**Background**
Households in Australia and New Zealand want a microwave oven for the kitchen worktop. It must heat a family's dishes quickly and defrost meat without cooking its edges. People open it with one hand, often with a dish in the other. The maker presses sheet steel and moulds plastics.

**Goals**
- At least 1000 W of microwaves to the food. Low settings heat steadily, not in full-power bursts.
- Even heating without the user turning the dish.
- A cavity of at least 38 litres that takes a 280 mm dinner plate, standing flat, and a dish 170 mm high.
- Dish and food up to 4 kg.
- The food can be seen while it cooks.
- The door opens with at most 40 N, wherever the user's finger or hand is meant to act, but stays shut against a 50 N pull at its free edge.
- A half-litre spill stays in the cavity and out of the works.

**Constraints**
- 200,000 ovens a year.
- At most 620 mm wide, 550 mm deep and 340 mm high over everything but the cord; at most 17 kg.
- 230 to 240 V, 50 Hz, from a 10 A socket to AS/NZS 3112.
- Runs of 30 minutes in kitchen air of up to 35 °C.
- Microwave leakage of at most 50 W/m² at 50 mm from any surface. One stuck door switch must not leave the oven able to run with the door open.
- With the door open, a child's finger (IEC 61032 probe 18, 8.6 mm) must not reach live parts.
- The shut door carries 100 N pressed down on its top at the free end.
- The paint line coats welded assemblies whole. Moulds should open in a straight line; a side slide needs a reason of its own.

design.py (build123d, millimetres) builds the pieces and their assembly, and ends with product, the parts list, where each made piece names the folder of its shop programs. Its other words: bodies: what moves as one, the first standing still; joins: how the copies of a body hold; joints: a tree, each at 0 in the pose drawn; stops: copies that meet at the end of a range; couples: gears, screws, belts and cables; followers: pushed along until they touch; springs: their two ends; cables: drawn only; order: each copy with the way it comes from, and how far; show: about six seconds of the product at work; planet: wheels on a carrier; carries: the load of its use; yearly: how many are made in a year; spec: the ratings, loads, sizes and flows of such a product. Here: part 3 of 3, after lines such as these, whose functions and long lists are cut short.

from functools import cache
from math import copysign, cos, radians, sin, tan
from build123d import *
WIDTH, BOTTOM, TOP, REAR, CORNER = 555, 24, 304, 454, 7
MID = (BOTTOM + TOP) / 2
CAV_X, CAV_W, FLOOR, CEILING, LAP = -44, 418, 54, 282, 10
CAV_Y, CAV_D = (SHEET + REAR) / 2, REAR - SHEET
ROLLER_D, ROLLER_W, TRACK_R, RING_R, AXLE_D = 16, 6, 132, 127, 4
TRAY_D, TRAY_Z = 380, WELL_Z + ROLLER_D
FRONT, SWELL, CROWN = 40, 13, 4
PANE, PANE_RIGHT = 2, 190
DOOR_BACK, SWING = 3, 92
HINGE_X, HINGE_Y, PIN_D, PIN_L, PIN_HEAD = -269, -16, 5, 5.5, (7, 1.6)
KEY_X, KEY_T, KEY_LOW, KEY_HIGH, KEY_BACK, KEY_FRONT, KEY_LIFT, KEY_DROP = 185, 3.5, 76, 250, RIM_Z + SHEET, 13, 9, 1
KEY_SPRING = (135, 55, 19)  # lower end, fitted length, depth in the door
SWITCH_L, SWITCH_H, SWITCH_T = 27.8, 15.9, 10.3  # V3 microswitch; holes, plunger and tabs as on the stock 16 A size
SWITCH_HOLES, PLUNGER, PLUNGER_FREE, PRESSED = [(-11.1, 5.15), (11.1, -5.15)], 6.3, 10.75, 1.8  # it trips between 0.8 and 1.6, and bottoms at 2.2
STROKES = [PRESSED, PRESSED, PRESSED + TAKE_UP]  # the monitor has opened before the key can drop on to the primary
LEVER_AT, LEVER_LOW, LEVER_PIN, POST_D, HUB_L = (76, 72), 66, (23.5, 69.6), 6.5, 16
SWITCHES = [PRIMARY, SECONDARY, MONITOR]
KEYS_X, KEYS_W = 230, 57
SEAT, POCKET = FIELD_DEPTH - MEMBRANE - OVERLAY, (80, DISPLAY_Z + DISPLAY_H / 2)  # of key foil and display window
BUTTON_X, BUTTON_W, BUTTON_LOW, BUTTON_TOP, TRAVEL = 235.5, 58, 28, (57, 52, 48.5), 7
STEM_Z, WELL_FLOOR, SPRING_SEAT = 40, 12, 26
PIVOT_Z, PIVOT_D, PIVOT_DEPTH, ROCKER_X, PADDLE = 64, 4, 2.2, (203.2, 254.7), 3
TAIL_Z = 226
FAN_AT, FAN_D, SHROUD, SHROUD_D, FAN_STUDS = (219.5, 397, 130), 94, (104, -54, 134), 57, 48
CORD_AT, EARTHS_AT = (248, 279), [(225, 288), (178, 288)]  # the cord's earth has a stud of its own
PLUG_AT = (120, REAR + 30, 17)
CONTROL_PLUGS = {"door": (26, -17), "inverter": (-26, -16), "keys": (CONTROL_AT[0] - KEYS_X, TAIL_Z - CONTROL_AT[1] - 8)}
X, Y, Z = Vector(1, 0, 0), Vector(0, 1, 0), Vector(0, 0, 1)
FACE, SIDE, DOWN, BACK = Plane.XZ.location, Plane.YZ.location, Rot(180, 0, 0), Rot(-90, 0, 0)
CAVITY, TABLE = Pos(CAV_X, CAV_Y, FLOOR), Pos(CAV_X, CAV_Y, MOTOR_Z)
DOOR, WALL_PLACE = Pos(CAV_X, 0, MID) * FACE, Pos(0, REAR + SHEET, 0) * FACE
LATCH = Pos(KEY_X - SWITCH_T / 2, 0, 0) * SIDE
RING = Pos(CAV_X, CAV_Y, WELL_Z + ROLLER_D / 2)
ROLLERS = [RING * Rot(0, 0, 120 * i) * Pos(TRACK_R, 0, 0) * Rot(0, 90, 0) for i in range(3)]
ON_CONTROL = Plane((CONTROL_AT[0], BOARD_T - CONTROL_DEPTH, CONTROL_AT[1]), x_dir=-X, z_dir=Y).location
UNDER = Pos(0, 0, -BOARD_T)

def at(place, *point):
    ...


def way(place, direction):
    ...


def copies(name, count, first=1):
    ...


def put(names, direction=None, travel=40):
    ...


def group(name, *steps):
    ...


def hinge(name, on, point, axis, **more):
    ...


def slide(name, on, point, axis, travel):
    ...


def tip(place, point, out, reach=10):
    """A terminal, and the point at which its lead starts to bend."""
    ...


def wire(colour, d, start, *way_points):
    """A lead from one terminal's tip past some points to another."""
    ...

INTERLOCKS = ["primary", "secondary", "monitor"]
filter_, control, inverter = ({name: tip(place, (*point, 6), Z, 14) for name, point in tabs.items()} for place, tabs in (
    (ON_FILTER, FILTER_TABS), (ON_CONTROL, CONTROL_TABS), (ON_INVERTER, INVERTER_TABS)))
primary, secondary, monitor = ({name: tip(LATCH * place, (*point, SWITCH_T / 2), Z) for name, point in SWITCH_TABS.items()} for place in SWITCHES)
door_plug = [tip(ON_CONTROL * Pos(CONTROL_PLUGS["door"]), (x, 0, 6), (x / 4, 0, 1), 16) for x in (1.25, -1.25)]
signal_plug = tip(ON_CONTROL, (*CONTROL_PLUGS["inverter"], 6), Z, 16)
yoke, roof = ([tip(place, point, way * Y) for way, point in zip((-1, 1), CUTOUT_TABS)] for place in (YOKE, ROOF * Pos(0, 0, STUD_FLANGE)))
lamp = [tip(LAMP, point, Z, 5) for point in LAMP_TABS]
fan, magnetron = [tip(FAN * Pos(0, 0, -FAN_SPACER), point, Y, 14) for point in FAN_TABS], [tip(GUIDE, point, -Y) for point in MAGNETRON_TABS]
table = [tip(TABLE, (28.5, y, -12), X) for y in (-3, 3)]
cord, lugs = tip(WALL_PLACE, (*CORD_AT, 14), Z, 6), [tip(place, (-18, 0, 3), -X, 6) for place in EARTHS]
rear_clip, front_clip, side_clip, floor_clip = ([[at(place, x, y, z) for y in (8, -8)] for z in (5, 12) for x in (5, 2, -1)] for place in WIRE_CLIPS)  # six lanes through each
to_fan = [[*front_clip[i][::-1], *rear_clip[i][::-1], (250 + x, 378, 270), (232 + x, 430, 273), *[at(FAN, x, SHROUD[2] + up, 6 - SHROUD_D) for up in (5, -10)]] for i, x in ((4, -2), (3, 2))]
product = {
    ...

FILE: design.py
    "joints": [
        hinge("door", "frame", (HINGE_X, HINGE_Y, MID), -Z, range=[0, SWING], after={"button": TRAVEL}, holds_by="hand"),
        slide("button", "frame", (BUTTON_X, -WELL_FLOOR, STEM_Z), Y, [0, TRAVEL]),
        hinge("opening lever", "frame", (BUTTON_X, -PIVOT_DEPTH, PIVOT_Z), X, range=[0, 20]),
        hinge("latch lever", "frame", (KEY_X, *LEVER_AT), -X, range=[0, 9.5]),
        slide("key", "door", (KEY_X, -KEY_FRONT, MID), Z, [-KEY_DROP, KEY_LIFT]),
        *[slide(name, "frame", at(LATCH * place, PLUNGER, PLUNGER_FREE - stroke, SWITCH_T / 2), way(LATCH * place, Y), [0, stroke]) for name, place, stroke in zip(INTERLOCKS, SWITCHES, STROKES)],
        hinge("turntable", "frame", TABLE.position, Z),
        hinge("tray", "frame", (CAV_X, CAV_Y, TRAY_Z), Z, lifts_off=True),
        hinge("ring", "frame", RING.position, Z),  # it lifts out once the tray is off
        *[hinge(f"roller {i}", "ring", place.position, way(place, Z)) for i, place in enumerate(ROLLERS, 1)],
        hinge("fan", "frame", FAN_AT, Y),
    ],

    "stops": [
        {"joint": "door", "at": 0, "between": ["Door plate-1", "Front frame-1"]},
        {"joint": "door", "at": SWING, "between": ["Stop pin-1", "Hinge bracket-1"]},
        *[{"joint": "button", "at": end, "between": ["Button-1", "Panel housing-1"]} for end in (0, TRAVEL)],
        *[{"joint": "key", "at": end, "between": ["Latch key-1", "Door frame-1"]} for end in (-KEY_DROP, KEY_LIFT)],
    ],
    "followers": [
        {"joint": "opening lever", "between": ["Opening lever-1", "Button-1"], "toward": -1},
        {"joint": "latch lever", "between": ["Latch lever-1", "Opening lever-1", "Latch body-1"], "toward": -1},  # with the door open, the secondary's plunger lifts it
        {"joint": "key", "between": ["Latch key-1", "Latch lever-1", "Latch body-1"], "toward": -1},
        *[{"joint": name, "between": [f"Plunger-{i}", by], "toward": 1} for i, (name, by) in enumerate(zip(INTERLOCKS, ("Latch key-1", "Latch lever-1", "Latch key-1")), 1)],
    ],
    "couples": [
        {"follows": "tray", "drive": "turntable", "ratio": 1, "between": ["Glass tray-1", "Coupler-1"]},
        {"follows": "ring", "drive": "tray", "ratio": 0.5, "between": ["Roller-1", "Glass tray-1"], "friction": True, "planet": True},
        *[{"follows": f"roller {i}", "drive": "tray", "ratio": -TRACK_R / ROLLER_D, "between": [f"Roller-{i}", "Glass tray-1"], "friction": True, "planet": True} for i in (1, 2, 3)],
    ],
    "springs": [
        {"copy": "Key spring-1", "from": ["door", [KEY_X, -KEY_SPRING[2], KEY_SPRING[0]]], "to": ["key", [KEY_X, -KEY_SPRING[2], KEY_SPRING[0] + KEY_SPRING[1]]]},
        {"copy": "Button spring-1", "from": ["frame", [BUTTON_X, -WELL_FLOOR, STEM_Z]], "to": ["button", [BUTTON_X, -SPRING_SEAT, STEM_Z]]},
    ],
    "cables": [
        wire("grey", 7.2, tip(Pos(PLUG_AT), (44, 0, 0), X), (215, REAR + 30, 30), (CORD_AT[0], REAR + 30, 150), (CORD_AT[0], REAR + 28, CORD_AT[1] - 12), tip(WALL_PLACE, (*CORD_AT, 14), -Z, 24)),
        wire("brown", 2.6, cord, (205, 385, 277), filter_["L in"]),
        wire("blue", 2.6, cord, (249, 385, 277), filter_["N in"]),
        wire("green", 2.6, cord, (225, 420, 283), (198, 435, 287), lugs[0]),
        wire("green", 2.6, filter_["earth"], (214, 352, 235), (192, 372, 282), (152, 430, 292), lugs[1]),
        wire("brown", 2.6, filter_["L"], (192, 340, 240), (165, 305, 293), (75, 265, 293), roof[1]),
        wire("brown", 2.6, roof[0], (180, 262, 292), (235, 335, 225), *rear_clip[0], (269, 282, 192), yoke[1]),
        wire("brown", 2.6, yoke[0], (269, 188, 192), *front_clip[0], (240, 90, 208), (205, 25, 205), primary["COM"]),
        wire("brown", 1.8, primary["COM"], (225, 28, 185), (250, 25, 135), control["L"]),
        wire("black", 2.6, primary["NO"], (215, 42, 180), (224, 30, 125), control["door"]),
        wire("black", 2.6, primary["NO"], (205, 58, 170), (205, 60, 100), monitor["COM"]),
        wire("blue", 2.6, monitor["NC"], (240, 40, 105), control["N"]),
        wire("blue", 2.6, filter_["N"], *rear_clip[5], *front_clip[5], (252, 70, 200), (260, 40, 150), control["N"]),
        wire("blue", 2.6, filter_["N"], *rear_clip[1], *front_clip[1], (256, 140, 182), (254, 135, 128), (216, 120, 104), inverter["N"]),
        wire("red", 2.6, control["inverter"], (232, 55, 100), (214, 95, 78), inverter["L"]),
        wire("yellow", 1.4, secondary["COM"], (214, 42, 75), (202, 30, 150), door_plug[0]),
        wire("yellow", 1.4, secondary["NO"], (222, 62, 80), (219, 45, 150), door_plug[1]),
        wire("orange", 3, signal_plug, (255, 40, 150), (240, 62, 75), (215, 70, 44), (172, 74, 41), inverter["signal"]),
        wire("white", 1.8, control["motors"], (235, 50, 128), (262, 70, 150), lamp[0]),
        wire("blue", 1.8, inverter["N"], (212, 114, 100), (235, 116, 116), (264, 118, 138), lamp[1]),
        wire("white", 1.8, lamp[0], (262, 122, 192), *to_fan[0], fan[0]),
        wire("blue", 1.8, lamp[1], (265, 132, 190), *to_fan[1], fan[1]),
        wire("white", 1.8, control["motors"], (215, 50, 95), (205, 58, 34), *side_clip[1][::-1], (85, 185, 20), *floor_clip[1][::-1], table[0]),
        wire("blue", 1.8, monitor["NC"], (222, 62, 88), (210, 67, 30), *side_clip[0][::-1], (90, 190, 20), *floor_clip[0][::-1], table[1]),
        wire("red", 4.5, inverter["F"], (200, 262, 80), (200, 185, 88), (205, 164, 104), magnetron[0]),
        wire("red", 4.5, inverter["FA"], (210, 262, 80), (210, 185, 88), (220, 160, 108), magnetron[1]),
        *[wire("grey", 1.5, tip(FACE, (KEYS_X + x, TAIL_Z, SEAT), -Z, 6), tip(ON_CONTROL * UNDER * Pos(CONTROL_PLUGS["keys"]), (-x, 3, -1), Y, 4)) for x in (-3, 3)],  # the key foil's flat tail of 11 tracks
    ],
    "order": [
        put("Cavity wrapper-1"), put(copies("Weld stud", 4, 3), X), put(["Upper seat-1", *copies("Weld stud", 2, 9)], Z),
        group("waveguide", put("Waveguide shelf-1"), put("Waveguide hood-1", Z)), put("@waveguide", X),
        group("floor", put("Cavity floor-1"), put(["Lower seat-1", *copies("Weld stud", 2)], -Z)), put("@floor", -Z),
        put("Front frame-1", -Y), put("Latch seat-1", Y),
        group("rear", put("Rear wall-1"), put(copies("Weld stud", 2, 7), -Y)), put("@rear", Y),
        put(["Turntable motor-1", "Turntable shaft-1"], -Z, 60), put(copies("Nut", 2), -Z),
        {"put": ["Magnetron-1"], "path": [[0, 0, -32], [110, 0, 0]]}, put(copies("Toothed washer", 4, 3), Z), put(copies("Magnetron screw", 4), Z),
        put("Thermal cutout-1", X), put(copies("Cutout screw", 2), X), put(["Cavity cutout-1", *copies("Wire clip", 2)], Z), put(copies("Nut", 2, 11), Z),
        group("fan unit", put("Fan shroud-1"), put(["Fan motor-1", "Fan shaft-1"], Y, 100), put(copies("Nut", 2, 9), -Y), put("Impeller-1", -Y), put("Shaft ring-1", -Y),
              put("Filter board-1", -Y), put(copies("Filter screw", 4), -Y)),
        {"put": ["@fan unit"], "path": [[0, -16, 0], [120, 0, 0]]}, put(copies("Shroud screw", 2), Y), put("Fan duct-1", X, 120), put(copies("Nut", 2, 5), X),
        put("Cord bush-1", Y), put(copies("Earth terminal", 2), -Y, 15), put(copies("Toothed washer", 2), -Y, 15), put(copies("Nut", 2, 7), -Y, 15), put("Plug-1", Y),  # the plug comes moulded on its cord
        put("Waveguide cover-1", -X), put(copies("Push clip", 2), -X), put("Thrust washer-1", Z), put("Coupler-1", Z),
        group("roller ring", put("Roller ring-1"), *[put(f"Roller-{i}", way(place, Z), 12) for i, place in enumerate(ROLLERS, 1)]),
        *[{"put": [name], "path": [[0, 0, 40], [0, -REAR, 0]]} for name in ("@roller ring", "Glass tray-1")],
        group("door unit",
              group("door steel", put("Door plate-1"), put("Door screen-1", -Y), group("hinge", put("Hinge bar-1"), put(["Hinge pin-1", "Stop pin-2"], -Z), put(["Hinge pin-2", "Stop pin-1"], Z)),
                    put("@hinge", -Y), put("Choke comb-1", Y), put("Door film-1", Y), put("Hinge bracket-1", Z), put("Hinge bracket-2", -Z)),
              put("Door frame-1"), put("Window-1", -Y), group("sprung key", put("Latch key-1"), put("Key spring-1", X)), put("@sprung key", Y),
              put("@door steel", Y, 60), put(copies("Door screw", 6), Y), put("Door trim-1", Y)),
        put("@door unit", -Y, 80), put(copies("Hinge screw", 2), Z), put(copies("Hinge screw", 2, 3), -Z),
        group("latch", put("Latch body-1"), *[put([f"Switch-{i}", f"Plunger-{i}"], X, 20) for i in (1, 2, 3)], put("Latch lever-1", X, 20), put("Lever washer-1", X), put("Lever screw-1", X)),
        {"put": ["@latch"], "path": [[0, 0, -6], [0, 35, 0], [110, 0, 0]]}, put(copies("Toothed washer", 2, 7), X),
        put(copies("Latch screw", 2), X),  # with the door pressed shut on a 0.3 shim, the latch is drawn back until its catches meet the barbs' upright faces
        group("lamp unit", put("Air guide-1"), put("Lamp-1", X, 60), put(copies("Lamp screw", 2), X)), put("@lamp unit", X, 120), put(copies("Nut", 2, 3), X),
        group("panel", put("Panel housing-1"), put("Key foil-1", -Y), put("Keypad-1", -Y), put("Display window-1", -Y), put("Button spring-1", -Y), put("Button-1", -Y, 60),
              put("Opening lever-1", Y), put("Control board-1", Y), put(copies("Board screw", 6), Y)),
        put("@panel", -Y, 60), put(copies("Panel screw", 3), Y),
        group("sink", put("Heat sink-1"), put(["Rectifier-1", *copies("Transistor", 2)], -X), put(copies("Transistor screw", 3), -X)),
        group("inverter", put("Inverter board-1"), put("Transformer-1", Z), put("@sink", Z), put(copies("Sink screw", 2) + copies("Transformer screw", 2), -Z), put("Earth strap-1", Z)),
        group("base unit", put("Base-1"), put(copies("Weld nut", 2), -X, 10), put(copies("Foot", 4), -Z), put(["Inverter bracket-1", *copies("Wire clip", 2, 3)], Z), put("@inverter", Z),
              put(copies("Inverter screw", 6), Z), put(copies("Bracket screw", 3), -Z)),
        put("@base unit", -Z, 110), put(copies("Base screw", 6), -Z),
        put("Cover-1", Y, REAR + 10), put(copies("Toothed washer", 5, 9), Y), put(copies("Cover screw", 5), Y),
        put(copies("Toothed washer", 2, 14), X), put(copies("Side screw", 2), X),
    ],
    "show": [
        {"move": {"button": TRAVEL}, "seconds": 0.4}, {"move": {"door": 8}, "seconds": 0.3}, {"move": {"button": 0, "door": SWING}, "seconds": 1.2}, {"move": {"door": 0}, "seconds": 1.3},
        {"light": True, "seconds": 0.3}, {"move": {"turntable": 90, "fan": 3600}, "seconds": 3, "steady": True},
    ],
    "carries": [{"on": ["Glass tray-1"], "newtons": 40}],
    "spec": {"size": [555, None, 304], "grams": 14500, "volts": 230, "watts": 2000, "work": [{"drive": "button", "by": "finger", "out": "key", "travel": 7}],
             "loads": [{"on": "Door frame-1", "newtons": 100, "way": [0, 0, -1], "at": [PANE_RIGHT, -HINGE_Y - FRONT, TOP]}]},
}
